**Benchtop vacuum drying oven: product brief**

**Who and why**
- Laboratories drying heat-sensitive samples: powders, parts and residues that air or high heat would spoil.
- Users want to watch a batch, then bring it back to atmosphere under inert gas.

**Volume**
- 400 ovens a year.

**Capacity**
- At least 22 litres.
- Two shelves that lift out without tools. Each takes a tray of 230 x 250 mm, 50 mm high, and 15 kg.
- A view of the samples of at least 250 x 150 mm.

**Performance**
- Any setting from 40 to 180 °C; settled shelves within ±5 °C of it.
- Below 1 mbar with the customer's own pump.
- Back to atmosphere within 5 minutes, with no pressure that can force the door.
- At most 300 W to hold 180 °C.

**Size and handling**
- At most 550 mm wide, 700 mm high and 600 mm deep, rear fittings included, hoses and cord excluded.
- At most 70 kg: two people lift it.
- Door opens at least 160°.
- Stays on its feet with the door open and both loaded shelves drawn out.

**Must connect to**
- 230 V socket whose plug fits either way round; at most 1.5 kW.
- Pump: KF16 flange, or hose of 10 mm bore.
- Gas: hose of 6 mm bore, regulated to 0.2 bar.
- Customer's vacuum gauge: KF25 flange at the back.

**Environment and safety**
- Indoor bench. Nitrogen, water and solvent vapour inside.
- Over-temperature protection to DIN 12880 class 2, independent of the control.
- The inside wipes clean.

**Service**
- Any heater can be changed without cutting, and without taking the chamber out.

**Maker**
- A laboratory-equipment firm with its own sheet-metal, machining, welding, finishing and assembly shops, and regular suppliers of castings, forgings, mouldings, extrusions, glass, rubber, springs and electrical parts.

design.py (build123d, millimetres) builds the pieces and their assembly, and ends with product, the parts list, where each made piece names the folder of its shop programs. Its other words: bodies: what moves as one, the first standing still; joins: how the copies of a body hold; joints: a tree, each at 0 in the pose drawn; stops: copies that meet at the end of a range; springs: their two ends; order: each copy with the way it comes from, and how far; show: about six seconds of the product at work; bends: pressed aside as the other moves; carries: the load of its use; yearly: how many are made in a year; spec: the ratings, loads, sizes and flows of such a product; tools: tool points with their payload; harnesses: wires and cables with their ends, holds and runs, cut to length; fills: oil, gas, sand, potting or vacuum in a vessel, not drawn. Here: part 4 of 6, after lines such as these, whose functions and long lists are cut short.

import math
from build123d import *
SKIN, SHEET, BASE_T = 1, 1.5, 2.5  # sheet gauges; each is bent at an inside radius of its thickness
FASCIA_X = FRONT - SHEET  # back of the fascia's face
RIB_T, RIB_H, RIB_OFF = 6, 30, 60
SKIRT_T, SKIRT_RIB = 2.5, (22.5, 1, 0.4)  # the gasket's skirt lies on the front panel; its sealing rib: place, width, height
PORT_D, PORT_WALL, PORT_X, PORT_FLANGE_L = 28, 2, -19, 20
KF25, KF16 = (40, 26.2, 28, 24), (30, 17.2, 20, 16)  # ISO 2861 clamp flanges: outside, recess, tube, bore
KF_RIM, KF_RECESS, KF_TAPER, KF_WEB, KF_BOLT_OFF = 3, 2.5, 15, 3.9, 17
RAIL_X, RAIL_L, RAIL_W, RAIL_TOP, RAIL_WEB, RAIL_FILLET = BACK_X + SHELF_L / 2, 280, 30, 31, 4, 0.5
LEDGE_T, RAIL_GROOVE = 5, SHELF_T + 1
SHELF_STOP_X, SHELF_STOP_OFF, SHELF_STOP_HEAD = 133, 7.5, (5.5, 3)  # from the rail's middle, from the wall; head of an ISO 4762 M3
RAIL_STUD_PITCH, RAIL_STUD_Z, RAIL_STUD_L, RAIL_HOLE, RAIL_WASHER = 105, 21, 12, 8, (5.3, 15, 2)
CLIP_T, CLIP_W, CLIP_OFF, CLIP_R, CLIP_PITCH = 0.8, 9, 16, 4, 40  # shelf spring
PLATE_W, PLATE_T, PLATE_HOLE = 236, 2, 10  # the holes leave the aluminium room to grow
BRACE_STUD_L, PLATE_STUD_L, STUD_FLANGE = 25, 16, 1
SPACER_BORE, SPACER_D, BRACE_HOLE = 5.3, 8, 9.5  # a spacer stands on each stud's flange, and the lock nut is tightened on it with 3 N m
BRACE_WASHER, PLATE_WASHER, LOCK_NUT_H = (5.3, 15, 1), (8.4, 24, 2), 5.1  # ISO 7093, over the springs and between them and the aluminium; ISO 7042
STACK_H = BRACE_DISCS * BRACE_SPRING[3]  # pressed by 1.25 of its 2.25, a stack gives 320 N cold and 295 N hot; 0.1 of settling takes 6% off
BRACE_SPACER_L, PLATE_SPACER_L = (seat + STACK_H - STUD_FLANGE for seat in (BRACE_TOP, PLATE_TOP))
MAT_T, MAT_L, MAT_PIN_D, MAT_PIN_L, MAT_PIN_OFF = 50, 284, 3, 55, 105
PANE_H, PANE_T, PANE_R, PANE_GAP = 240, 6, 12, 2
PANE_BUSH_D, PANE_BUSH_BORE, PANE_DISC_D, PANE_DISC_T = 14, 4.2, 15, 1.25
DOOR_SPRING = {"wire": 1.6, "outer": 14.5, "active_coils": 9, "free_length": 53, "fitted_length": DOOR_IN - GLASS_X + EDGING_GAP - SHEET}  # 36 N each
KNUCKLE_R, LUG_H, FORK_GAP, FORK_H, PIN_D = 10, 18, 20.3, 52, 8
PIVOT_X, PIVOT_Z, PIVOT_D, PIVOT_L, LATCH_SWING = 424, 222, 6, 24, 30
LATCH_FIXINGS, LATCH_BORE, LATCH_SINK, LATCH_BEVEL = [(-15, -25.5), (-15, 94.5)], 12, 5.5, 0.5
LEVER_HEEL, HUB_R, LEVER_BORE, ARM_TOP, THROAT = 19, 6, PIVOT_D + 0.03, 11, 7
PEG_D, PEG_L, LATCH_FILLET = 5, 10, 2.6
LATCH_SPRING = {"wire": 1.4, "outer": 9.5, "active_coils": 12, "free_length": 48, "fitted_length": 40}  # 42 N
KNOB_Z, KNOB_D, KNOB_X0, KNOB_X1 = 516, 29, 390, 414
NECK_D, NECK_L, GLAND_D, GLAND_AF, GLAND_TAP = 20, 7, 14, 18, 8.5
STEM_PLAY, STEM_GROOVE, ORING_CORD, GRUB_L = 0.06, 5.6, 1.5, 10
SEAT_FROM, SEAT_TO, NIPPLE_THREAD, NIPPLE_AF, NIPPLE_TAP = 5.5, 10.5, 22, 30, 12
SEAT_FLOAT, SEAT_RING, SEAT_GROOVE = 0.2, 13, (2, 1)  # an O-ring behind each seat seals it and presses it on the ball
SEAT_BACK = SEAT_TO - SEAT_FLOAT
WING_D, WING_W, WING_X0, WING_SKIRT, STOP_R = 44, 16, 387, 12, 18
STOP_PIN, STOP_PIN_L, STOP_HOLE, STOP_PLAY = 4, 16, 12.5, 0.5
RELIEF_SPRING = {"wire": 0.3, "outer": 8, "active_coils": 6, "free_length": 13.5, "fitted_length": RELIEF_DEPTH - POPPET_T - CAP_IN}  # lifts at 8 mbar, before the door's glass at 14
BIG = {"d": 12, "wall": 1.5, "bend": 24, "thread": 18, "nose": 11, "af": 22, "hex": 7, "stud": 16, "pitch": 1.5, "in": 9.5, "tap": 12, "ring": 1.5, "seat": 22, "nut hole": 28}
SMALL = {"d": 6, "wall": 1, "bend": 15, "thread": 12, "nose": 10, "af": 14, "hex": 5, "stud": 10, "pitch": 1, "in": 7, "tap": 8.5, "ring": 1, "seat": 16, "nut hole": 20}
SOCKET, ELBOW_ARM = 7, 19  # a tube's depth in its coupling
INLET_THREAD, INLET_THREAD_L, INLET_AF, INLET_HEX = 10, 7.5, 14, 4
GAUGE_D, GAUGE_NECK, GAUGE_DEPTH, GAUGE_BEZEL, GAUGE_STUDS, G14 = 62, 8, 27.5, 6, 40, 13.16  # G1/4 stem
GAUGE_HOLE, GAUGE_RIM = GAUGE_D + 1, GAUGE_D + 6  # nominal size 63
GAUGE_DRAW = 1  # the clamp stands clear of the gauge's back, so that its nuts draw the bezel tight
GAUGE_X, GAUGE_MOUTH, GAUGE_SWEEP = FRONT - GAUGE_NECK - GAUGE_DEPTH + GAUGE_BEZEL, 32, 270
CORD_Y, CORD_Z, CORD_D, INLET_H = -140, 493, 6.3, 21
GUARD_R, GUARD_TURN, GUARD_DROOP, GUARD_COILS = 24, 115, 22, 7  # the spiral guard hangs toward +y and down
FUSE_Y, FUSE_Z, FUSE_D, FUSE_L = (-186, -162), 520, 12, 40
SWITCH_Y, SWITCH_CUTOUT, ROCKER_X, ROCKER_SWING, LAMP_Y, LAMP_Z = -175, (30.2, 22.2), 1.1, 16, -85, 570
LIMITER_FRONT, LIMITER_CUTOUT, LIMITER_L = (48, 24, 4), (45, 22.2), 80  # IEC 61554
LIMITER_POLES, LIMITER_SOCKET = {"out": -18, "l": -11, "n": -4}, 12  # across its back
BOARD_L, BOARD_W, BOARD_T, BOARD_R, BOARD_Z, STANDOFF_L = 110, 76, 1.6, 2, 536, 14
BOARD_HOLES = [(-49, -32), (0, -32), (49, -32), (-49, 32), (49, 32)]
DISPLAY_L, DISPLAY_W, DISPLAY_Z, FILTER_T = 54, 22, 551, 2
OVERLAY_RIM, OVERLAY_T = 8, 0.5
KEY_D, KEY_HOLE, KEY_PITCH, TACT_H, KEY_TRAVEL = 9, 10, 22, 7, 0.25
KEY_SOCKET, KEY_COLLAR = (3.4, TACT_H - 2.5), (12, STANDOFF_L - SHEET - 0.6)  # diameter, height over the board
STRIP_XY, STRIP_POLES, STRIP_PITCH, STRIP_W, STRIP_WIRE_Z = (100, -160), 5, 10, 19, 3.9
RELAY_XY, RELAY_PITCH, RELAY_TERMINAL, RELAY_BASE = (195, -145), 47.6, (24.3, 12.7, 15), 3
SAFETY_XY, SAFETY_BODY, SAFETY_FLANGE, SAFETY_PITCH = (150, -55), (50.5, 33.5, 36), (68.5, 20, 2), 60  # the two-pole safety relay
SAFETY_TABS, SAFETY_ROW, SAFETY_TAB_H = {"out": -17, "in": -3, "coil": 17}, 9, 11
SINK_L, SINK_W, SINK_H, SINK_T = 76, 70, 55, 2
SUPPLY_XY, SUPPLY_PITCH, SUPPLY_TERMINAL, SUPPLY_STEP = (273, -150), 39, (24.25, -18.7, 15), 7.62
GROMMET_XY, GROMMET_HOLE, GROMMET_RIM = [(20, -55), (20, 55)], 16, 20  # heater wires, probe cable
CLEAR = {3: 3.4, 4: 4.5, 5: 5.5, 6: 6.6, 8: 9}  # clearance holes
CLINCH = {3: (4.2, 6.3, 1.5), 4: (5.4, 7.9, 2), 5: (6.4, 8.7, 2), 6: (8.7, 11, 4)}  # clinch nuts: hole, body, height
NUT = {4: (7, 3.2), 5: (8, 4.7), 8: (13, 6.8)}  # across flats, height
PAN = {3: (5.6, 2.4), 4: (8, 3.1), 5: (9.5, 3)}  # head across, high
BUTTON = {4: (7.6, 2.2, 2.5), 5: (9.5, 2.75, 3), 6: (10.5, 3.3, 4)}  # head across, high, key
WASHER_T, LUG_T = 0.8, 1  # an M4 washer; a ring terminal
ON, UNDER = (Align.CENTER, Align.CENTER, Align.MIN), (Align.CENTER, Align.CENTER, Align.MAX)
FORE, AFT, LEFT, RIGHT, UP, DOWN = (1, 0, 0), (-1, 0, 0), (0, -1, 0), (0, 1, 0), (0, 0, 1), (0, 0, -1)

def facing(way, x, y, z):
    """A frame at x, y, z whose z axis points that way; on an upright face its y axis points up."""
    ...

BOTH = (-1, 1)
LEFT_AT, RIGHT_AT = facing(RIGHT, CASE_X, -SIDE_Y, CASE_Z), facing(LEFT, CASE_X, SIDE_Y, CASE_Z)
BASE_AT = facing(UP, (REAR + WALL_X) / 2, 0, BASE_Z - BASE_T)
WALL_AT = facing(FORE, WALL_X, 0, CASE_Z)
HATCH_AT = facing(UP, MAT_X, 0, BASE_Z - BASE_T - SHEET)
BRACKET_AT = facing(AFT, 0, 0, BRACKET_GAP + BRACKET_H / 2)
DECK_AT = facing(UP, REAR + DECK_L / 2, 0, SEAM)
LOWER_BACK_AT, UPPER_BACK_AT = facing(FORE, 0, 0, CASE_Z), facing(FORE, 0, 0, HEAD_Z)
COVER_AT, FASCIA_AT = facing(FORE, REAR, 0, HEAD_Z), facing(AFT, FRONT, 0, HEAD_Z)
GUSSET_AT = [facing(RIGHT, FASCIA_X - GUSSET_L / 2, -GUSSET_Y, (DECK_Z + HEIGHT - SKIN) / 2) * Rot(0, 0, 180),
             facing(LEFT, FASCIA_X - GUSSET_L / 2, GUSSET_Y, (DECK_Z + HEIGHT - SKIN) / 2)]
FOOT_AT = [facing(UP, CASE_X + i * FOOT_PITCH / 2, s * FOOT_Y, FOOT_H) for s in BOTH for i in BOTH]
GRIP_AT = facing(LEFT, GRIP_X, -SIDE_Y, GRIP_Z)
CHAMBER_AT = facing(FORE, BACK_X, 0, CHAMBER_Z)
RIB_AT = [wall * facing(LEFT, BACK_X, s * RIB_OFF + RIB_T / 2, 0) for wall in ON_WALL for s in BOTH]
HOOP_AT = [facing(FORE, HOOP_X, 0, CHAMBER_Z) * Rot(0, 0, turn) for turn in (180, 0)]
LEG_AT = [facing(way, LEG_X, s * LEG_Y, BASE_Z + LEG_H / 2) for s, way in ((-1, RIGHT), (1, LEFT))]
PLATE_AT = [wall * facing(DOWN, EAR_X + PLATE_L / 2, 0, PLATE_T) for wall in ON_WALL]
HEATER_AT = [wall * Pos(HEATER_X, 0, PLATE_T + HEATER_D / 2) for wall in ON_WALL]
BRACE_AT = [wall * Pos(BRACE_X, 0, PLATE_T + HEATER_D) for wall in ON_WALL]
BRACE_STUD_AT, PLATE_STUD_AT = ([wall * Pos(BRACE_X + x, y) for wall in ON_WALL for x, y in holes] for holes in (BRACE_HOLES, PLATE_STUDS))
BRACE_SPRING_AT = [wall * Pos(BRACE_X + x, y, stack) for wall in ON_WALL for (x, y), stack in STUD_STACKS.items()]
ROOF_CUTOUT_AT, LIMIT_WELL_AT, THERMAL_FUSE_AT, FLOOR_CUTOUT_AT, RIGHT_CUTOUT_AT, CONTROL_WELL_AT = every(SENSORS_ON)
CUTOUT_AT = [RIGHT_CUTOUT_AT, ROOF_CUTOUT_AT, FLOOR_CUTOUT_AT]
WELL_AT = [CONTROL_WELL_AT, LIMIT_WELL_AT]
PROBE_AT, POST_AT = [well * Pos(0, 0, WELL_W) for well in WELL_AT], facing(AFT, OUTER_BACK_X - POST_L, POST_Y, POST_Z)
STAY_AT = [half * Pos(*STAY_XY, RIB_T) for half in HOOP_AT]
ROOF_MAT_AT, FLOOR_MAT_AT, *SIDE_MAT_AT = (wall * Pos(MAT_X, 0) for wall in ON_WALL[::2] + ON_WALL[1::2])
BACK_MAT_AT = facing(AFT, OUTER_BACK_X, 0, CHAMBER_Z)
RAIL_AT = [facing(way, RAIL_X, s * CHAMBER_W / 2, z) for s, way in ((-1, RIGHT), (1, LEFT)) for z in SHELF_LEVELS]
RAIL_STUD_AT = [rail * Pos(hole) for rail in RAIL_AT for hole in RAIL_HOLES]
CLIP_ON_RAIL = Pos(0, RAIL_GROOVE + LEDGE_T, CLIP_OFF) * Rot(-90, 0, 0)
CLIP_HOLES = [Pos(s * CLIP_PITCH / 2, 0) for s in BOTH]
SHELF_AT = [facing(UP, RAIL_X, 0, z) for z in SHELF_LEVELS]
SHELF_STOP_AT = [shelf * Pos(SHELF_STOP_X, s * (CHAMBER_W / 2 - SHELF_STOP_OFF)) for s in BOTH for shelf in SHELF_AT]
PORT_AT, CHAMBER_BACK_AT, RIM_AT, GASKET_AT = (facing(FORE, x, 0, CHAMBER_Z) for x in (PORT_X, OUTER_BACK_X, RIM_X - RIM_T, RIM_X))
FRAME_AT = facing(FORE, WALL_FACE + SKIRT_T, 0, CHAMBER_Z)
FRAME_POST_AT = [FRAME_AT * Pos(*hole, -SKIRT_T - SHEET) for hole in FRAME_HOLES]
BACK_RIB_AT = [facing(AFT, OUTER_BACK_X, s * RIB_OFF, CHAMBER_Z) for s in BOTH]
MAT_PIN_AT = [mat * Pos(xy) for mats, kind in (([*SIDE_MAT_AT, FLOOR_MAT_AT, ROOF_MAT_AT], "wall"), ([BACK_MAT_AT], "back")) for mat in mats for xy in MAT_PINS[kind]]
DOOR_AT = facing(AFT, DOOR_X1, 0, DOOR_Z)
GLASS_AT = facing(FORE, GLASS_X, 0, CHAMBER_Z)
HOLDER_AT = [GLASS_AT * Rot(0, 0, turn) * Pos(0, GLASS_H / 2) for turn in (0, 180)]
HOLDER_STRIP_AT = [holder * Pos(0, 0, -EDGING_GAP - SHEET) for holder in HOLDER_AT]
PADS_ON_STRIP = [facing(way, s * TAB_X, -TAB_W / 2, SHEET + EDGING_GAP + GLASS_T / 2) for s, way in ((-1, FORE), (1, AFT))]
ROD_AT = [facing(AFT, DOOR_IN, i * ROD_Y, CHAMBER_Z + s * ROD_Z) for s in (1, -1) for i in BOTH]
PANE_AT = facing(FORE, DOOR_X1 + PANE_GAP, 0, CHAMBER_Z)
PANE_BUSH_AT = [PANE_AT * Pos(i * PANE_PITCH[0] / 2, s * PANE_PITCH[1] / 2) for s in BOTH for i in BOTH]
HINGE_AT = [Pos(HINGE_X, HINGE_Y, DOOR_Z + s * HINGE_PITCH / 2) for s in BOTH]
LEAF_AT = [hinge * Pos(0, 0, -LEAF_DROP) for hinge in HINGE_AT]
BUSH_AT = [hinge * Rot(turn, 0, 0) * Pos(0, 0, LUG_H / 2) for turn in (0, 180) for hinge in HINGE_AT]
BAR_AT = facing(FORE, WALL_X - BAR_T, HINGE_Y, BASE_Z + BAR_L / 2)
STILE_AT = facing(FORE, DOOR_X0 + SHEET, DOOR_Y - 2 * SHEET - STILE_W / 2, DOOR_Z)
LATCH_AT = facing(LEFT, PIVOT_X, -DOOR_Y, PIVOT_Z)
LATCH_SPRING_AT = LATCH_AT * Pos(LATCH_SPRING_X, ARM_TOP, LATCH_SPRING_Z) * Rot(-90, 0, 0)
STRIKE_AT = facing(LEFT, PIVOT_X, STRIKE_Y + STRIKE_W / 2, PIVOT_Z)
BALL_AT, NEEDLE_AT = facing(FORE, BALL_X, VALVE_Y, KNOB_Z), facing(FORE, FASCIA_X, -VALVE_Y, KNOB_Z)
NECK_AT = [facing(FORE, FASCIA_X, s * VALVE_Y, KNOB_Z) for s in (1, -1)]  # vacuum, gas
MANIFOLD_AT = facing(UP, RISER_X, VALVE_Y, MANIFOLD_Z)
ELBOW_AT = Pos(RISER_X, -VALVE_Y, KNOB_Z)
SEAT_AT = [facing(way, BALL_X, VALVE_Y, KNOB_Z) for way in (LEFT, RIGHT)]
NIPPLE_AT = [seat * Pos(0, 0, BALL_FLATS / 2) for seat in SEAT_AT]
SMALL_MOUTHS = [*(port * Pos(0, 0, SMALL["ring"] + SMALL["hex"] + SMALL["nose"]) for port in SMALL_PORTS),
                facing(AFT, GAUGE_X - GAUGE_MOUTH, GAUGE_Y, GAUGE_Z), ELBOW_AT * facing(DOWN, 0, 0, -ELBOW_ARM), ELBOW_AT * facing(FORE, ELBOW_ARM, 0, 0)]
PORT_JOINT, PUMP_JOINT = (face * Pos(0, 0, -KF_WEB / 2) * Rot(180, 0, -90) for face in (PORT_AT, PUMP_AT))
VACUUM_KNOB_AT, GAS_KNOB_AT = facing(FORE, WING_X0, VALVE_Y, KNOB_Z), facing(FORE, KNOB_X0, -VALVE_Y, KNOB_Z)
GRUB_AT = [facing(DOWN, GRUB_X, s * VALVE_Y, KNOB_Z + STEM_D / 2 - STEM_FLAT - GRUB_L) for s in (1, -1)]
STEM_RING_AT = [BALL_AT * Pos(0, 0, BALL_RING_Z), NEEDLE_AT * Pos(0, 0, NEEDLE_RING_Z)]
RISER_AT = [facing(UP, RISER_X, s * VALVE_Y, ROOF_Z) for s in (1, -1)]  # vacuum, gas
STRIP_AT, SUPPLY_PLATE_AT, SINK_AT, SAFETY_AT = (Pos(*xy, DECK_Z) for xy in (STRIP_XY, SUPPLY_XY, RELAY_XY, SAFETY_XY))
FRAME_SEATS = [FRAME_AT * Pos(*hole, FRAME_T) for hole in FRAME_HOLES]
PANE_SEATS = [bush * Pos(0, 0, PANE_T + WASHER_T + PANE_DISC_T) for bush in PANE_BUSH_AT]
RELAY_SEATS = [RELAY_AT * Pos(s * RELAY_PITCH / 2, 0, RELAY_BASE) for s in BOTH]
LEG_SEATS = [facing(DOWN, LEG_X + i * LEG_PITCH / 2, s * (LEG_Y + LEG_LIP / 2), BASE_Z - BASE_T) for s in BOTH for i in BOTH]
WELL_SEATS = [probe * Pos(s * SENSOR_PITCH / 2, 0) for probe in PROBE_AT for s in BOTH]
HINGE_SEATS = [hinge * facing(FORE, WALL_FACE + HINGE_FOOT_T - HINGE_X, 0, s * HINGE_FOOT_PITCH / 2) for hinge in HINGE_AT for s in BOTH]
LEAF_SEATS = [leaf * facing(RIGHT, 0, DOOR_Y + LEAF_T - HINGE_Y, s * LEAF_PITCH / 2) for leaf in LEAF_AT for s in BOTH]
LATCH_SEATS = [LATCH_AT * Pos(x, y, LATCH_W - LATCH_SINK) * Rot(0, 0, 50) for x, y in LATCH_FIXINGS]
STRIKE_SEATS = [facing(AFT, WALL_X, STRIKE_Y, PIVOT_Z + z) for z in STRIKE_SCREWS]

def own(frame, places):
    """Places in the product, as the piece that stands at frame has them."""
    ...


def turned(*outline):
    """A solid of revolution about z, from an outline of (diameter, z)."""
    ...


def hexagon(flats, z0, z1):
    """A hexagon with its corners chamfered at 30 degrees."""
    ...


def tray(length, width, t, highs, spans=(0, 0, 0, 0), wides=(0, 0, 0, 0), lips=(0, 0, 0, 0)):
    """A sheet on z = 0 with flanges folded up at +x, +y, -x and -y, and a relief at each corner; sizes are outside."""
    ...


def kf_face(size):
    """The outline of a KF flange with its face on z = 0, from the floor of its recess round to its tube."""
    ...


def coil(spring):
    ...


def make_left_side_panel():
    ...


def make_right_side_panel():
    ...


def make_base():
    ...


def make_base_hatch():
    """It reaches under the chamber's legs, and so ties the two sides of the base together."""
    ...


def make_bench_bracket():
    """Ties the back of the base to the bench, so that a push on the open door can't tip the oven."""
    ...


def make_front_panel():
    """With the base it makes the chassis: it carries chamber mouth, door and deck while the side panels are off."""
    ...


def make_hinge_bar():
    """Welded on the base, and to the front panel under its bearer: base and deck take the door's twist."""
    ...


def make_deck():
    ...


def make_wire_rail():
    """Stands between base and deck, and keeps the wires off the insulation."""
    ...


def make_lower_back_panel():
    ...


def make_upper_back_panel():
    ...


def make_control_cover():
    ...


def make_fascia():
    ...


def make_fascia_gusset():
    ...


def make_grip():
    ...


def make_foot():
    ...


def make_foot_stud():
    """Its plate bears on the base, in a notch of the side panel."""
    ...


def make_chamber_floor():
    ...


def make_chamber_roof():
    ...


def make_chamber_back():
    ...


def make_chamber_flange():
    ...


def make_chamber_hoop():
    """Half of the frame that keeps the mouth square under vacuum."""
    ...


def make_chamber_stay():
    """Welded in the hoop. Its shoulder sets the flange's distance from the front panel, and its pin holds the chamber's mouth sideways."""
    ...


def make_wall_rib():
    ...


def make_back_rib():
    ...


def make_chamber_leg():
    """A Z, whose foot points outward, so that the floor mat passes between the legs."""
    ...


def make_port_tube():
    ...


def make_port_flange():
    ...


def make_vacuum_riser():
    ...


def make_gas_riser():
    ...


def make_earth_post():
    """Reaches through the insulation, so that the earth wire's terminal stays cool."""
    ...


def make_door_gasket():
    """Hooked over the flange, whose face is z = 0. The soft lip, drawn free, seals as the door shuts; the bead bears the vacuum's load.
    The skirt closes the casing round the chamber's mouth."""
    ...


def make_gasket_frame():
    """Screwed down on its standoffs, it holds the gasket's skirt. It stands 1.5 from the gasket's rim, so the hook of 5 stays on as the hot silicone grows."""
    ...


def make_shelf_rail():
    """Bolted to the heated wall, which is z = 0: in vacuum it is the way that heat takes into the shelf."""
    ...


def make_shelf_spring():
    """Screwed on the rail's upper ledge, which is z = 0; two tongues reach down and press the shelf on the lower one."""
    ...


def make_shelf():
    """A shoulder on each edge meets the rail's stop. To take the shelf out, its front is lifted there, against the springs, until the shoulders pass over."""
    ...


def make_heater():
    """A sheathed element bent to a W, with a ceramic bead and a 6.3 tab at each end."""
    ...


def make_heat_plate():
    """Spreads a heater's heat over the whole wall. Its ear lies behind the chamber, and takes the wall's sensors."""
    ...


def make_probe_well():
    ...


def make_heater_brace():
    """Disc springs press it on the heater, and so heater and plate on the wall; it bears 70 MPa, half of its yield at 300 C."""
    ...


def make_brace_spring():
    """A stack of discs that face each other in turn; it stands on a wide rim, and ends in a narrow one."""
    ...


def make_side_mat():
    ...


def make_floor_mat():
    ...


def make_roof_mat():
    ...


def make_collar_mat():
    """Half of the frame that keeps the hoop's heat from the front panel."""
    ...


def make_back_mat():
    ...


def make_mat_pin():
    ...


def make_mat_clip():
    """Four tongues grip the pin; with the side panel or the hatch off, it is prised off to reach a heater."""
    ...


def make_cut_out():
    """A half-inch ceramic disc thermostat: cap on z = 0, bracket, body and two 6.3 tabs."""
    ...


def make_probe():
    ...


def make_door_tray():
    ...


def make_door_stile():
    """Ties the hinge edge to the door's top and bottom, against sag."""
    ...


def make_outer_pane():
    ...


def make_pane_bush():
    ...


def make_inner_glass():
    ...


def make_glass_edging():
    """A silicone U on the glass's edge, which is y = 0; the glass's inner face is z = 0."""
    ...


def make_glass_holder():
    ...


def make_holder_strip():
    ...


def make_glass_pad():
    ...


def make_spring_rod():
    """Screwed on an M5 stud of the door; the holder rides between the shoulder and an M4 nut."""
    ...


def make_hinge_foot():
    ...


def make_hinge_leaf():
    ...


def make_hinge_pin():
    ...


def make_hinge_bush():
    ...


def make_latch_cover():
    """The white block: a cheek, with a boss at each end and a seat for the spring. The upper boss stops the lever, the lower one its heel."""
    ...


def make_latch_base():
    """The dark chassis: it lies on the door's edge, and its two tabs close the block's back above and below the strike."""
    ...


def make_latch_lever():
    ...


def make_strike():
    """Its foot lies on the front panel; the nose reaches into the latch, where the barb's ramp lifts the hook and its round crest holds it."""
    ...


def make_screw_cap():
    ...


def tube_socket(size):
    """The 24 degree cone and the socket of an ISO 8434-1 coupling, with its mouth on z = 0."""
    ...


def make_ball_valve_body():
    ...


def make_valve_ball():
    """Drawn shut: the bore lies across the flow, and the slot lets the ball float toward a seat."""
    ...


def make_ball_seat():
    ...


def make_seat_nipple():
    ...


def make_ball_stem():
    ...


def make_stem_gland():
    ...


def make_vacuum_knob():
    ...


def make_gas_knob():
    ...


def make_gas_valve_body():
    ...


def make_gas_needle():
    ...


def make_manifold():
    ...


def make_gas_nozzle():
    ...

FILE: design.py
def make_gauge_clamp():
    with BuildPart() as clamp:
        add(tray(30, GAUGE_D + 9, SHEET, (0, FASCIA_X - GAUGE_X - GAUGE_NECK + GAUGE_DRAW + SHEET) * 2))
        Hole(10.5)
        with GridLocations(0, GAUGE_STUDS, 1, 2):
            Hole(CLEAR[4] / 2)
    return clamp.part


def make_door_spring():
    return coil(DOOR_SPRING)


def make_latch_spring():
    return coil(LATCH_SPRING)


def make_relief_spring():
    return coil(RELIEF_SPRING)


# ================================================================ bought fittings and gauge
def make_stud_coupling(size):
    top = size["ring"] + size["hex"]
    with BuildPart() as body:
        add(turned((0, -size["in"]), (size["stud"], -size["in"]), (size["stud"], top), (size["thread"], top), (size["thread"], top + size["nose"]), (0, top + size["nose"])))
        add(hexagon(size["af"], size["ring"], top))
        Hole(size["d"] / 2 - size["wall"])
        with Locations((0, 0, top + size["nose"])):
            add(tube_socket(size), mode=Mode.SUBTRACT)
    return body.part


def make_elbow():
    with BuildPart() as elbow:
        Box(14, 12.5, 14)
        with Locations(own(ELBOW_AT, SMALL_MOUTHS[5:])):
            Cylinder(SMALL["thread"] / 2, ELBOW_ARM - 6, align=UNDER)
            Cylinder(SMALL["d"] / 2 - SMALL["wall"], ELBOW_ARM + 3, align=UNDER, mode=Mode.SUBTRACT)
            add(tube_socket(SMALL), mode=Mode.SUBTRACT)
    return elbow.part


def make_gauge_coupling():
    with BuildPart() as body:
        add(hexagon(19, SMALL["nose"] - GAUGE_MOUTH, -1))
        with Locations(facing(DOWN, 0, 0, -GAUGE_MOUTH)):
            Cylinder(SMALL["thread"] / 2, SMALL["nose"], align=UNDER)
            add(tube_socket(SMALL), mode=Mode.SUBTRACT)
        CounterBoreHole(2, G14 / 2, 13)  # G1/4
    return body.part


def make_cutting_ring(size):
    d = size["d"]
    return turned((d, -4), (d + 0.54, -4), (d + 2.3, 0), (d + 2.3, 1), (d + 3.6, 1), (d + 3.6, 4), (d, 4))


def make_union_nut(size):
    with BuildPart() as nut:
        add(hexagon(size["af"], -7.5, 7.5))
        with Locations(facing(DOWN, 0, 0, -7.5)):
            CounterBoreHole(size["d"] / 2 + 0.15, size["thread"] / 2, 11.5)
    return nut.part


def make_centring_ring(size):
    _, recess, _, bore = size
    lip, web = recess - 0.2, 2 * (recess - 0.2) - bore
    return turned((bore, -4), (lip, -4), (lip, -KF_WEB / 2), (web, -KF_WEB / 2), (web, KF_WEB / 2), (lip, KF_WEB / 2), (lip, 4), (bore, 4))


def make_centring_seal(size):
    with BuildPart() as seal:
        Torus(size[1] - 0.2 - size[3] / 2 + 2.5, 2.5)  # drawn free
    return seal.part


def make_port_blank():
    return turned((0, KF_RECESS), *kf_face(KF25), (KF25[2], 5.1), (0, 5.1))


def make_kf_clamp_half(size):
    rim = size[0]
    radius, bore = rim / 2 + 7.5, rim - 8
    flank = [(d, 4.97 + math.tan(math.radians(KF_TAPER)) * (rim - d) / 2) for d in (bore, rim + 2)]
    with BuildPart() as clamp:
        Cylinder(radius, 16)
        with Locations((radius + 3, 0)):
            Box(22, 18, 16)  # lug
            Box(30, 2, 16, mode=Mode.SUBTRACT)
        with Locations((rim / 2 + KF_BOLT_OFF + 3.3, 0)):
            Box(12, 18, 5.4, mode=Mode.SUBTRACT)  # the bolt swings into this slot
        with Locations((-radius - 4, 0)):
            Cylinder(6, 16)  # hinge
        add(turned(*flank, *[(d, -z) for d, z in flank[::-1]]), mode=Mode.SUBTRACT)
        Hole(bore / 2)
        split(bisect_by=Plane.XZ)
    return clamp.part


def make_kf_clamp_bolt(size):
    with BuildPart() as bolt:
        with Locations(facing(LEFT, size[0] / 2 + KF_BOLT_OFF, 0, 0)):
            add(turned((0, -13), (10, -13), (10, -9), (5, -9), (5, 9), (11, 9), (11, 17), (5, 17), (5, 25), (0, 25)))
            with Locations((0, 0, 19)):
                Box(22, 3, 10)  # wing nut
    return bolt.part


def make_gauge():
    face = GAUGE_NECK + GAUGE_DEPTH
    with BuildPart() as gauge:
        add(turned((2.5, -13), (5, -13), (5, -11), (G14, -11), (G14, GAUGE_NECK), (GAUGE_D - 3, GAUGE_NECK), (GAUGE_D, GAUGE_NECK + 1.5), (GAUGE_D, face - GAUGE_BEZEL), (GAUGE_RIM, face - GAUGE_BEZEL),
                   (GAUGE_RIM, face - 4), (GAUGE_D, face), (GAUGE_D - 5, face), (GAUGE_D - 5, face - 5), (0, face - 5), (0, 4), (2.5, 4)))
        Box(14, 14, GAUGE_NECK, align=ON)
        with Locations([(0, s * GAUGE_STUDS / 2, GAUGE_NECK) for s in BOTH]):
            Cylinder(4 / 2, 7, align=UNDER)  # M4 studs for the clamp
    return gauge.part


def make_gauge_dial():
    with BuildPart() as dial:
        with BuildSketch():
            Circle(GAUGE_D / 2 - 2.6)
            with PolarLocations(24, 51, -45, GAUGE_SWEEP, endpoint=True):
                Rectangle(2, 0.3, mode=Mode.SUBTRACT)
            with PolarLocations(23, 11, -45, GAUGE_SWEEP, endpoint=True):
                Rectangle(4.2, 0.7, mode=Mode.SUBTRACT)
        extrude(amount=0.5)
        Cylinder(0.75, 1.5, align=ON)  # the pointer's arbor
    return dial.part


def make_gauge_pointer():
    with BuildPart() as pointer:
        with BuildSketch():
            Circle(3)
            Polygon((-1.5, -8), (1.5, -8), (0.25, 22), (-0.25, 22), align=None)
            Circle(0.78, mode=Mode.SUBTRACT)
        extrude(amount=0.5)
    return pointer.part


def make_gauge_glass():
    return turned((0, 0), (GAUGE_D - 5, 0), (GAUGE_D - 5, 2), (0, 2))


# ================================================================ controller
def make_controller_board():
    with BuildPart() as board:
        with BuildSketch():
            RectangleRounded(BOARD_L, BOARD_W, BOARD_R)
            with Locations(BOARD_HOLES):
                Circle(1.6, mode=Mode.SUBTRACT)
        extrude(amount=BOARD_T)
    return board.part


def make_display_filter():
    with BuildPart() as pane:
        with BuildSketch():
            RectangleRounded(DISPLAY_L + 14, DISPLAY_W + 14, 2)
        extrude(amount=FILTER_T)
    return pane.part


def make_controller_overlay():
    with BuildPart() as foil:
        with BuildSketch():
            RectangleRounded(BOARD_L + 2 * OVERLAY_RIM, BOARD_W + 2 * OVERLAY_RIM, 5)
            with Locations((0, DISPLAY_Z - BOARD_Z)):
                RectangleRounded(DISPLAY_L, DISPLAY_W, 2, mode=Mode.SUBTRACT)
            with Locations([(i * KEY_PITCH, KNOB_Z - BOARD_Z) for i in (-1, 0, 1)]):
                Circle(KEY_HOLE / 2, mode=Mode.SUBTRACT)
        extrude(amount=OVERLAY_T)
    return foil.part


def make_key_cap():
    """Stands on a tactile switch, whose foot is z = 0; its collar lies behind the fascia."""
    (socket, foot), (collar, shoulder) = KEY_SOCKET, KEY_COLLAR
    with BuildPart() as cap:
        with Locations((0, 0, foot)):
            Cylinder(KEY_D / 2, STANDOFF_L + 2 - foot, align=ON)
            chamfer(cap.edges().group_by(Axis.Z)[-1], 0.5)
            Cylinder(collar / 2, shoulder - foot, align=ON)
            Cylinder(socket / 2, TACT_H - foot, align=ON, mode=Mode.SUBTRACT)
    return cap.part


def make_heat_sink():
    with BuildPart() as sink:
        add(tray(SINK_L, SINK_W, SINK_T, (SINK_H, 0, SINK_H, 0)))
        with Locations(own(SINK_AT, RELAY_SEATS)):
            Hole(CLEAR[4] / 2)
    return sink.part


# ================================================================ bought electrics
def make_tact_switch():
    with BuildPart() as body:
        Box(6, 6, 3.5, align=ON)
        with GridLocations(0, 4.5, 1, 2):
            Box(9, 0.7, 0.3, align=ON)
        with Locations((0, 0, 3.5)):
            Cylinder(1.8, 0.8 + KEY_TRAVEL, align=UNDER, mode=Mode.SUBTRACT)
    return body.part


def make_tact_button():
    return turned((0, 2.7), (3.5, 2.7), (3.5, TACT_H), (0, TACT_H))

def snap_wedges(long):
    """They catch behind the fascia, at both ends of a cut-out so long."""
    with BuildPart() as wedges:
        with BuildSketch(Plane.XZ):
            Polygon((long / 2 - 0.2, -SHEET), (long / 2 - 0.2, -11), (long / 2 + 0.6, -3), (long / 2 + 0.3, -SHEET), align=None)
            mirror(about=Plane.YZ)
        extrude(amount=5, both=True)
    return wedges.part


def make_switch_housing():
    long, wide = SWITCH_CUTOUT
    with BuildPart() as housing:
        with BuildSketch():
            RectangleRounded(32, 25, 1)
        extrude(amount=2.2)
        chamfer(housing.edges().group_by(Axis.Z)[-1], 0.5)
        Box(long - 0.3, wide - 0.3, 17, align=UNDER)
        add(snap_wedges(long))
        with Locations((0, 0, -5.7)):  # well for the rocker
            Box(long - 2.3, wide - 1.7, 10, align=ON, mode=Mode.SUBTRACT)
        with Locations(facing(LEFT, 0, 0, ROCKER_X)):
            Cylinder(0.65, wide - 0.8, mode=Mode.SUBTRACT)
        with Locations([(x, s * 5.5, -17) for x in (0, 10) for s in BOTH]):
            Box(0.8, 6.3, 9, align=UNDER)
    return housing.part


def make_switch_rocker():
    long, wide = SWITCH_CUTOUT
    r = long / 2 - 1.3
    with BuildPart() as rocker:
        with BuildSketch(Plane.XZ):
            Circle(r)
            Polygon((0, 1.4), (-r, 3.3), (-r, -2), (r, -2), (r, 3.3), align=None, mode=Mode.INTERSECT)
        extrude(amount=wide / 2 - 1, both=True)
        Cylinder(0.6, wide - 0.9, rotation=(90, 0, 0))
    return rocker.part


def make_limiter():
    """Its front has a display with the alarm lamp, and keys to set and to reset it; terminals and the probe's socket lie at the back."""
    (long, wide), (*bezel, proud) = LIMITER_CUTOUT, LIMITER_FRONT
    with BuildPart() as limiter:
        with BuildSketch():
            RectangleRounded(*bezel, 1.5)
        extrude(amount=proud)
        chamfer(limiter.edges().group_by(Axis.Z)[-1], 0.5)
        with Locations((0, 4, proud)):
            Box(38, 11, 1, mode=Mode.SUBTRACT)
        with Locations([(i * 13, -6.5, proud) for i in (-1, 0, 1)]):
            Box(9, 5, 1)
        Box(long - 0.3, wide - 0.3, LIMITER_L, align=UNDER)
        add(snap_wedges(long))
        with Locations([(x, 0, -LIMITER_L) for x in LIMITER_POLES.values()]):
            Cylinder(1.75, 10, align=ON, mode=Mode.SUBTRACT)
    return limiter.part


def make_lamp_bezel():
    return turned((0, -22), (10, -22), (10, 0), (12, 0), (12, 1.2), (10.8, 1.8), (6.5, 1.8), (6.5, -2), (0, -2))


def make_lamp_lens():
    return turned((0, -2), (6.5, -2), (6.5, 1.9), (4.5, 3.1), (0, 3.1))


def make_fuse_holder():
    with BuildPart() as holder:
        add(turned((0, 11), (15, 11), (16, 10.5), (16, 0), (FUSE_D, 0), (FUSE_D, -12), (FUSE_D - 1, -12), (FUSE_D - 1, 8 - FUSE_L), (0, 8 - FUSE_L)))
        with Locations((0, 0, 11)):
            Box(10, 1.2, 3, mode=Mode.SUBTRACT)
        with Locations([(0, s * 3.5, 8 - FUSE_L) for s in BOTH]):
            Box(6.3, 0.8, 8, align=UNDER)
    return holder.part


def make_relay():
    x, y, z = RELAY_TERMINAL
    with BuildPart() as relay:
        with BuildSketch():
            RectangleRounded(60, 45, 2)
        extrude(amount=23)
        with GridLocations(RELAY_PITCH, 0, 2, 1):
            Hole(CLEAR[4] / 2)
        with BuildSketch(Plane.XY.offset(RELAY_BASE)):  # room for the screws' heads
            with GridLocations(RELAY_PITCH + 10, 0, 2, 1):
                SlotCenterToCenter(10, 10)
        extrude(amount=20, mode=Mode.SUBTRACT)
        for end, screw in ((-1, 4), (1, 3)):  # mains, control
            with Locations([(end * x, s * y, z) for s in BOTH]):
                Box(12, 11, 10, align=ON, mode=Mode.SUBTRACT)
                Cylinder(screw, 0.7 * screw, align=ON)
    return relay.part


def make_safety_relay():
    """A row of three 6.3 tabs for each pole: the contact's two, and one end of the coil."""
    with BuildPart() as relay:
        with BuildSketch():
            RectangleRounded(*SAFETY_FLANGE[:2], 3)
        extrude(amount=SAFETY_FLANGE[2])
        with GridLocations(SAFETY_PITCH, 0, 2, 1):
            Hole(CLEAR[4] / 2)
        Box(*SAFETY_BODY, align=ON)
        with Locations([(x, s * SAFETY_ROW, SAFETY_BODY[2]) for x in SAFETY_TABS.values() for s in BOTH]):
            Box(0.8, 6.3, SAFETY_TAB_H, align=ON)
    return relay.part


def make_power_supply():
    x, y, z = SUPPLY_TERMINAL
    with BuildPart() as supply:
        Box(62.5, 51, 1.5, align=ON)
        with Locations((-7, 0)):
            Box(48.5, 51, 28, align=ON)
        with Locations((x - 1, y + 2 * SUPPLY_STEP)):
            Box(12, 5 * SUPPLY_STEP, z, align=ON)
            with GridLocations(0, SUPPLY_STEP, 1, 6):
                Box(12, 1.5, 23, align=ON)
        with Locations([(x, y + k * SUPPLY_STEP, z) for k in range(5)]):  # L, N, earth, 0 V, +12 V
            Cylinder(2.6, 2.5, align=ON)
        with Locations((-7, 0, 28)):
            with GridLocations(8, 8, 4, 4):
                Cylinder(2.5, 2, mode=Mode.SUBTRACT)
        with GridLocations(SUPPLY_PITCH, 0, 2, 1):
            Cylinder(3 / 2, 2, align=ON, mode=Mode.SUBTRACT)
    return supply.part


def make_terminal_strip():
    with BuildPart() as strip:
        Box(STRIP_POLES * STRIP_PITCH - 3, 5.6, 2.5, align=ON)
        with GridLocations(STRIP_PITCH, 0, STRIP_POLES, 1):
            Box(STRIP_PITCH - 1, STRIP_W, 7.4, align=ON)
            with Locations((0, -4.8), (0, 4.8)):
                add(turned((0, 0), (6.9, 0), (6.9, 15.5), (5.3, 15.5), (5.3, 12), (0, 12)))
            with Locations(facing(LEFT, 0, 0, STRIP_WIRE_Z)):
                Cylinder(1.75, STRIP_W, mode=Mode.SUBTRACT)
        with GridLocations(STRIP_PITCH, 0, STRIP_POLES - 1, 1):
            Hole(1.6)
    return strip.part


def make_grommet():
    with BuildPart() as grommet:
        with Locations((0, 0, 1), (0, 0, -SHEET - 1)):
            Cylinder(GROMMET_RIM / 2, 2)
        fillet(grommet.edges().filter_by(GeomType.CIRCLE), 0.8)
        Cylinder(GROMMET_HOLE / 2, SHEET, align=UNDER)
        Hole(6)
    return grommet.part


def make_cord_gland():
    with BuildPart() as gland:
        with Locations((0, 0, 7)):
            Cylinder(12, INLET_H - 7, align=ON)
        fillet(gland.edges().group_by(Axis.Z)[-1], 4)
        add(hexagon(25, 7, INLET_H - 5))
        add(hexagon(25, 0, 6))
        Cylinder(10, 16)  # M20 x 1.5
        Hole(CORD_D / 2 + 0.05)
    return gland.part


def on_guard(angle):
    """The frame on the guard's centre line, so far round its bend."""
    return Pos(GUARD_R, 0) * Rot(0, angle, 0) * Pos(-GUARD_R, 0)


def make_cord_guard():
    wire, steps = 4, 8 * GUARD_COILS
    radius = (CORD_D + wire) / 2 + 0.4
    with BuildPart() as guard:
        with BuildLine() as spiral:
            Spline(*[(on_guard(GUARD_TURN * (k + 4) / (steps + 4)) * Rot(0, 0, 45 * k) * Pos(radius, 0)).position for k in range(steps + 1)])
        with BuildSketch(Plane(spiral.line @ 0, z_dir=spiral.line % 0)):
            Circle(wire / 2)
        sweep(path=spiral.line)
        add(make_washer(CORD_D + 0.4, 16.5, 2.5))
        with Locations(on_guard(GUARD_TURN)):  # the last turn is a ring that hugs the cord
            add(turned((CORD_D + 0.8, -1), (12.5, -1), (10, 9), (CORD_D, 9), (CORD_D, 3)))
    return guard.part


def make_mains_plug():
    with BuildPart() as plug:  # CEE 7/7
        add(turned((0, 0), (35, 0), (36.8, 1), (36.8, 17.5), (39.5, 17.5), (39.5, 22), (22, 38), (13, 38), (10, 62), (0, 62)))
        with GridLocations(19, 0, 2, 1):
            Cylinder(2.4, 19, align=UNDER)
        with GridLocations(0, 36.4, 1, 2):
            Box(9, 6, 17.5, align=ON, mode=Mode.SUBTRACT)
    return plug.part


# ================================================================ standard fasteners
def make_pan_screw(d, length, slotted=False):
    across, high = PAN[d]
    with BuildPart() as screw:
        Cylinder(across / 2, high, align=ON)
        fillet(screw.edges().group_by(Axis.Z)[-1], high / 2)
        Cylinder(d / 2, length, align=UNDER)
        with Locations((0, 0, high)):
            if slotted:
                Box(across, 1.2, high, mode=Mode.SUBTRACT)
            else:
                Box(d, d / 4, high, mode=Mode.SUBTRACT)
                Box(d / 4, d, high, mode=Mode.SUBTRACT)
    return screw.part


def key_socket(flats, depth):
    with BuildPart() as socket:
        with BuildSketch():
            RegularPolygon(flats / 2, 6, major_radius=False)
        extrude(amount=-depth)
    return socket.part


def make_button_screw(d, length):
    across, high, key = BUTTON[d]
    with BuildPart() as screw:
        with BuildSketch(Plane.XZ):
            with BuildLine():
                Polyline((0.62 * key, high), (0, high), (0, -length), (d / 2, -length), (d / 2, 0), (across / 2, 0), (across / 2, 0.4))
                RadiusArc((across / 2, 0.4), (0.62 * key, high), -across / 2)
            make_face()
        revolve(axis=Axis.Z)
        with Locations((0, 0, high)):
            add(key_socket(key, 0.7 * high), mode=Mode.SUBTRACT)
    return screw.part


def make_shelf_stop():
    across, high = SHELF_STOP_HEAD
    with BuildPart() as screw:
        Cylinder(across / 2, high, align=ON)
        chamfer(screw.edges().group_by(Axis.Z)[-1], 0.3)
        Cylinder(3 / 2, LEDGE_T, align=UNDER)
        with Locations((0, 0, high)):
            add(key_socket(2.5, 1.5), mode=Mode.SUBTRACT)
    return screw.part


def make_set_screw():
    with BuildPart() as screw:
        add(turned((0, 0), (4, 0), (4, 0.5 - GRUB_L), (3, -GRUB_L), (0, -GRUB_L)))
        add(key_socket(2, 2.3), mode=Mode.SUBTRACT)
    return screw.part


def make_nut(d, flats, high):
    with BuildPart() as nut:
        add(hexagon(flats, 0, high))
        Hole(d / 2)
    return nut.part


def make_clinch_nut(d):
    hole, body, high = CLINCH[d]
    return turned((d, -0.9), (hole, -0.9), (hole, 0), (body, 0), (body, high), (d, high))


def make_weld_stud(length):
    return turned((0, 0), (6.5, 0), (6.5, STUD_FLANGE), (4.5, STUD_FLANGE), (4.5, 2), (5, 2), (5, length - 0.5), (4, length), (0, length))  # M5


def make_washer(bore, outside, thick):
    return turned((bore, 0), (outside, 0), (outside, thick), (bore, thick))


def make_toothed_washer():
    with BuildPart() as washer:
        add(make_washer(4.3, 8, WASHER_T))
        with PolarLocations(4, 8):
            Box(2, 1.2, 2, mode=Mode.SUBTRACT)
    return washer.part


def make_pin(d, length):
    return turned((0, 0), (0.8 * d, 0), (d, 0.1 * d), (d, length - 0.1 * d), (0.8 * d, length), (0, length))


def make_earth_stud():
    return turned((0, 0), (4, 0), (4, 11.5), (3, 12), (0, 12))


def make_o_ring(bore):
    with BuildPart() as ring:
        Torus((bore + ORING_CORD) / 2, ORING_CORD / 2)
    return ring.part


def make_e_clip():
    with BuildPart() as clip:
        add(make_washer(6, 12, 0.7))
        with Locations((4, 0)):
            Box(8, 5.2, 2, mode=Mode.SUBTRACT)
    return clip.part


# ================================================================ assembly
if __name__ == "__main__":
    gusset, foot, foot_stud = make_fascia_gusset(), make_foot(), make_foot_stud()
    wall_rib, back_rib, leg, side_mat = make_wall_rib(), make_back_rib(), make_chamber_leg(), make_side_mat()
    rail, rail_stud, rail_washer = make_shelf_rail(), make_weld_stud(RAIL_STUD_L), make_washer(*RAIL_WASHER)
    shelf, shelf_spring, shelf_stop = make_shelf(), make_shelf_spring(), make_shelf_stop()
    stay, mat_clip, probe_well, probe = make_chamber_stay(), make_mat_clip(), make_probe_well(), make_probe()
    heater, brace, brace_stud, brace_spring = make_heater(), make_heater_brace(), make_weld_stud(BRACE_STUD_L), make_brace_spring()
    plate_stud, plate_washer, brace_washer, lock_nut = make_weld_stud(PLATE_STUD_L), make_washer(*PLATE_WASHER), make_washer(*BRACE_WASHER), make_nut(5, NUT[5][0], LOCK_NUT_H)
    brace_spacer, plate_spacer = (make_washer(SPACER_BORE, SPACER_D, length) for length in (BRACE_SPACER_L, PLATE_SPACER_L))
    cut_out, frame_standoff = make_cut_out(), make_washer(3, CLINCH[3][0], SHEET + SKIRT_T)
    hoop, collar_mat, heat_plate, wire_rail = make_chamber_hoop(), make_collar_mat(), make_heat_plate(), make_wire_rail()
    gas_nozzle, nozzle_nut = make_gas_nozzle(), make_nut(INLET_THREAD, 16, 5)
    edging, holder, holder_strip, glass_pad = make_glass_edging(), make_glass_holder(), make_holder_strip(), make_glass_pad()
    pane_bush, pane_washer, pane_disc = make_pane_bush(), make_washer(4.3, PANE_DISC_D, WASHER_T), make_washer(4.3, PANE_DISC_D, PANE_DISC_T)
    rod, rod_stud, door_spring = make_spring_rod(), make_weld_stud(10), make_door_spring()
    hinge_foot, hinge_leaf, hinge_pin, hinge_bush, e_clip = make_hinge_foot(), make_hinge_leaf(), make_hinge_pin(), make_hinge_bush(), make_e_clip()
    ball_seat, nipple, stem_gland, stem_ring, set_screw = make_ball_seat(), make_seat_nipple(), make_stem_gland(), make_o_ring(5.5), make_set_screw()
    seat_ring = make_o_ring(SEAT_RING)
    coupling_12, ring_12, nut_12 = make_stud_coupling(BIG), make_cutting_ring(BIG), make_union_nut(BIG)
    coupling_6, ring_6, nut_6 = make_stud_coupling(SMALL), make_cutting_ring(SMALL), make_union_nut(SMALL)
    seal_22, seal_16, seal_10 = make_washer(22.3, 26.9, BIG["ring"]), make_washer(16.2, 19.9, BIG["ring"]), make_washer(10.2, 13.9, SMALL["ring"])
    key_cap, tact_switch, tact_button = make_key_cap(), make_tact_switch(), make_tact_button()
    fuse_holder, grommet, earth_stud, standoff = make_fuse_holder(), make_grommet(), make_earth_stud(), make_washer(3, CLINCH[3][0], STANDOFF_L)
    clinch_3, clinch_4, clinch_5, clinch_6 = (make_clinch_nut(d) for d in CLINCH)
    nut_4, nut_5, nut_8 = (make_nut(d, *size) for d, size in NUT.items())
    valve_nut, fuse_nut, toothed_washer = make_nut(NECK_D, 24, 3), make_nut(FUSE_D, 14, 2), make_toothed_washer()
    washer_4 = make_washer(4.3, 9, WASHER_T)
    screw_3x3, screw_3x5, screw_3x6, screw_3x12, screw_3x20 = (make_pan_screw(3, length) for length in (3, 5, 6, 12, 20))
    panel_screw, relay_screw, latch_screw = make_pan_screw(4, 8), make_pan_screw(4, 12), make_pan_screw(5, 25, slotted=True)
    pane_screw, screw_5x10, screw_6x10, hinge_screw = make_button_screw(4, 16), make_button_screw(5, 10), make_button_screw(6, 10), make_button_screw(6, 16)
    strike_screw, mat_pin, port_clamp, pump_clamp = make_button_screw(5, 8), make_mat_pin(), make_kf_clamp_half(KF25), make_kf_clamp_half(KF16)

    assembly = Compound(children=[
        BASE_AT * make_base(),  # Base-1
        HATCH_AT * make_base_hatch(),  # Base hatch-1
        LEFT_AT * make_left_side_panel(),  # Left side panel-1
        RIGHT_AT * make_right_side_panel(),  # Right side panel-1
        WALL_AT * make_front_panel(),  # Front panel-1
        DECK_AT * make_deck(),  # Deck-1
        LOWER_BACK_AT * make_lower_back_panel(),  # Lower back panel-1
        BRACKET_AT * make_bench_bracket(),  # Bench bracket-1
        UPPER_BACK_AT * make_upper_back_panel(),  # Upper back panel-1
        COVER_AT * make_control_cover(),  # Control cover-1
        FASCIA_AT * make_fascia(),  # Fascia-1
        *[place * gusset for place in GUSSET_AT],  # Fascia gusset
        GRIP_AT * make_grip(),  # Grip-1
        *[place * foot for place in FOOT_AT],  # Foot
        *[place * foot_stud for place in FOOT_AT],  # Foot stud
        *[place * Pos(0, 0, SKIN + BASE_T) * nut_8 for place in FOOT_AT],  # Foot nut

        CHAMBER_AT * make_chamber_floor(),  # Chamber floor-1
        CHAMBER_AT * make_chamber_roof(),  # Chamber roof-1
        CHAMBER_BACK_AT * make_chamber_back(),  # Chamber back-1
        RIM_AT * make_chamber_flange(),  # Chamber flange-1
        *[place * hoop for place in HOOP_AT],  # Chamber hoop
        *[place * stay for place in STAY_AT],  # Chamber stay
        *[place * wall_rib for place in RIB_AT],  # Wall rib
        *[place * back_rib for place in BACK_RIB_AT],  # Back rib
        *[place * leg for place in LEG_AT],  # Chamber leg
        *[place * screw_6x10 for place in LEG_SEATS],  # Leg screw
        RISER_AT[0] * make_vacuum_riser(),  # Vacuum riser-1
        RISER_AT[1] * make_gas_riser(),  # Gas riser-1
        PORT_AT * Pos(0, 0, PORT_FLANGE_L) * make_port_tube(),  # Port tube-1
        PORT_AT * make_port_flange(),  # Port flange-1
        PORT_JOINT * make_centring_ring(KF25),  # Port centring ring-1
        PORT_JOINT * make_centring_seal(KF25),  # Port seal-1
        PORT_JOINT * Pos(0, 0, KF_WEB / 2) * make_port_blank(),  # Port blank-1
        *[PORT_JOINT * Rot(turn, 0, 0) * port_clamp for turn in (0, 180)],  # Port clamp
        PORT_JOINT * make_kf_clamp_bolt(KF25),  # Port clamp bolt-1
        GASKET_AT * make_door_gasket(),  # Door gasket-1
        FRAME_AT * make_gasket_frame(),  # Gasket frame-1
        *[place * frame_standoff for place in FRAME_POST_AT],  # Frame standoff
        *[place * screw_3x5 for place in FRAME_SEATS],  # Frame screw
        *[place * rail_stud for place in RAIL_STUD_AT],  # Rack stud
        *[place * rail for place in RAIL_AT],  # Shelf rail
        *[place * Pos(0, 0, RAIL_WEB) * rail_washer for place in RAIL_STUD_AT],  # Rack washer
        *[place * Pos(0, 0, RAIL_WEB + RAIL_WASHER[2]) * nut_5 for place in RAIL_STUD_AT],  # Rack nut
        *[place * CLIP_ON_RAIL * shelf_spring for place in RAIL_AT],  # Shelf spring
        *[place * CLIP_ON_RAIL * hole * Pos(0, 0, CLIP_T) * screw_3x5 for place in RAIL_AT for hole in CLIP_HOLES],  # Rack screw
        *[place * shelf for place in SHELF_AT],  # Shelf
        *[place * shelf_stop for place in SHELF_STOP_AT],  # Shelf stop

        *[place * heat_plate for place in PLATE_AT],  # Heat plate
        *[place * heater for place in HEATER_AT[::2]],  # Heater
        *[place * heater for place in HEATER_AT[1::2]],  # Side heater
        *[place * brace for place in BRACE_AT],  # Heater brace
        *[place * brace_stud for place in BRACE_STUD_AT],  # Brace stud
        *[place * Pos(0, 0, STUD_FLANGE) * brace_spacer for place in BRACE_STUD_AT],  # Brace spacer
        *[place * plate_stud for place in PLATE_STUD_AT],  # Plate stud
        *[place * Pos(0, 0, STUD_FLANGE) * plate_spacer for place in PLATE_STUD_AT],  # Plate spacer
        *[place * Pos(0, 0, PLATE_T) * plate_washer for place in PLATE_STUD_AT],  # Plate washer
        *[place * brace_spring for place in BRACE_SPRING_AT],  # Brace spring
        *[place * Pos(0, 0, STACK_H) * brace_washer for place in BRACE_SPRING_AT],  # Brace washer
        *[place * Pos(0, 0, STACK_H + BRACE_WASHER[2]) * lock_nut for place in BRACE_SPRING_AT],  # Brace nut
        *[place * cut_out for place in CUTOUT_AT],  # Cut-out
        THERMAL_FUSE_AT * make_cut_out(),  # Thermal fuse-1
        POST_AT * make_earth_post(),  # Earth post-1
        POST_AT * Pos(0, 0, LUG_T + WASHER_T) * make_pan_screw(4, 8),  # Earth screw-1
        *[place * probe_well for place in WELL_AT],  # Probe well
        *[place * screw_3x20 for place in WELL_SEATS],  # Well screw
        *[place * probe for place in PROBE_AT],  # Probe
        *[place * Pos(0, 0, RIB_T) * collar_mat for place in HOOP_AT],  # Collar mat
        *[place * side_mat for place in SIDE_MAT_AT],  # Side mat
        FLOOR_MAT_AT * make_floor_mat(),  # Floor mat-1
        ROOF_MAT_AT * make_roof_mat(),  # Roof mat-1
        BACK_MAT_AT * make_back_mat(),  # Back mat-1
        *[place * mat_pin for place in MAT_PIN_AT],  # Mat pin
        *[place * Pos(0, 0, MAT_T) * mat_clip for place in MAT_PIN_AT],  # Mat clip

        DOOR_AT * make_door_tray(),  # Door tray-1
        STILE_AT * make_door_stile(),  # Door stile-1
        PANE_AT * make_outer_pane(),  # Outer pane-1
        *[place * pane_bush for place in PANE_BUSH_AT],  # Pane bush
        *[place * Pos(0, 0, PANE_T) * pane_washer for place in PANE_BUSH_AT],  # Pane washer
        *[place * Pos(0, 0, PANE_T + WASHER_T) * pane_disc for place in PANE_BUSH_AT],  # Pane disc
        *[place * pane_screw for place in PANE_SEATS],  # Pane screw
        GLASS_AT * make_inner_glass(),  # Inner glass-1
        *[place * edging for place in HOLDER_AT],  # Glass edging
        *[place * holder for place in HOLDER_AT],  # Glass holder
        *[place * holder_strip for place in HOLDER_STRIP_AT],  # Holder strip
        *[place * pad * glass_pad for place in HOLDER_STRIP_AT for pad in PADS_ON_STRIP],  # Glass pad
        *[place * rod_stud for place in ROD_AT],  # Rod stud
        *[place * rod for place in ROD_AT],  # Spring rod
        *[place * door_spring for place in ROD_AT],  # Door spring
        BAR_AT * make_hinge_bar(),  # Hinge bar-1
        *[place * hinge_foot for place in HINGE_AT],  # Hinge foot
        *[place * hinge_screw for place in HINGE_SEATS],  # Hinge screw
        *[place * hinge_bush for place in BUSH_AT],  # Hinge bush
        *[place * hinge_leaf for place in LEAF_AT],  # Hinge leaf
        *[place * screw_5x10 for place in LEAF_SEATS],  # Leaf screw
        *[place * Pos(0, 0, FORK_H / 2) * hinge_pin for place in LEAF_AT],  # Hinge pin
        *[place * Pos(0, 0, -FORK_H / 2 - 1) * e_clip for place in LEAF_AT],  # Hinge clip
        LATCH_AT * make_latch_base(),  # Latch base-1
        LATCH_AT * make_latch_cover(),  # Latch cover-1
        LATCH_AT * make_latch_lever(),  # Latch lever-1
        LATCH_AT * make_pin(PIVOT_D, PIVOT_L),  # Pivot pin-1
        LATCH_SPRING_AT * make_latch_spring(),  # Latch spring-1
        LATCH_SPRING_AT * Pos(0, 0, THROAT - ARM_TOP) * make_pin(PEG_D, PEG_L),  # Lever peg-1
        *[place * latch_screw for place in LATCH_SEATS],  # Latch screw
        LATCH_SEATS[1] * Pos(0, 0, LATCH_SINK) * make_screw_cap(),  # Screw cap-1
        STRIKE_AT * make_strike(),  # Strike-1
        *[place * strike_screw for place in STRIKE_SEATS],  # Strike screw

        BALL_AT * make_ball_valve_body(),  # Ball valve body-1
        BALL_AT * make_valve_ball(),  # Valve ball-1

        BALL_AT * make_ball_stem(),  # Ball stem-1
        *[place * ball_seat for place in SEAT_AT],  # Ball seat
        *[place * Pos(0, 0, (SEAT_BACK - SEAT_GROOVE[1] + SEAT_TO) / 2) * seat_ring for place in SEAT_AT],  # Seat O-ring
        *[place * nipple for place in NIPPLE_AT],  # Seat nipple
        *[place * seal_22 for place in NIPPLE_AT],  # Sealing ring 22
        VACUUM_KNOB_AT * make_vacuum_knob(),  # Vacuum knob-1
        VACUUM_KNOB_AT * Pos(0, STOP_R, STOP_HOLE - STOP_PIN_L) * make_pin(STOP_PIN, STOP_PIN_L),  # Stop pin-1
        NEEDLE_AT * make_gas_valve_body(),  # Gas valve body-1
        NEEDLE_AT * make_gas_needle(),  # Gas needle-1
        GAS_KNOB_AT * make_gas_knob(),  # Gas knob-1
        *[place * stem_ring for place in STEM_RING_AT],  # Stem O-ring
        *[place * stem_gland for place in NECK_AT],  # Stem gland
        *[place * Pos(0, 0, SHEET) * valve_nut for place in NECK_AT],  # Valve nut
        *[place * set_screw for place in GRUB_AT],  # Set screw
        MANIFOLD_AT * make_manifold(),  # Manifold-1
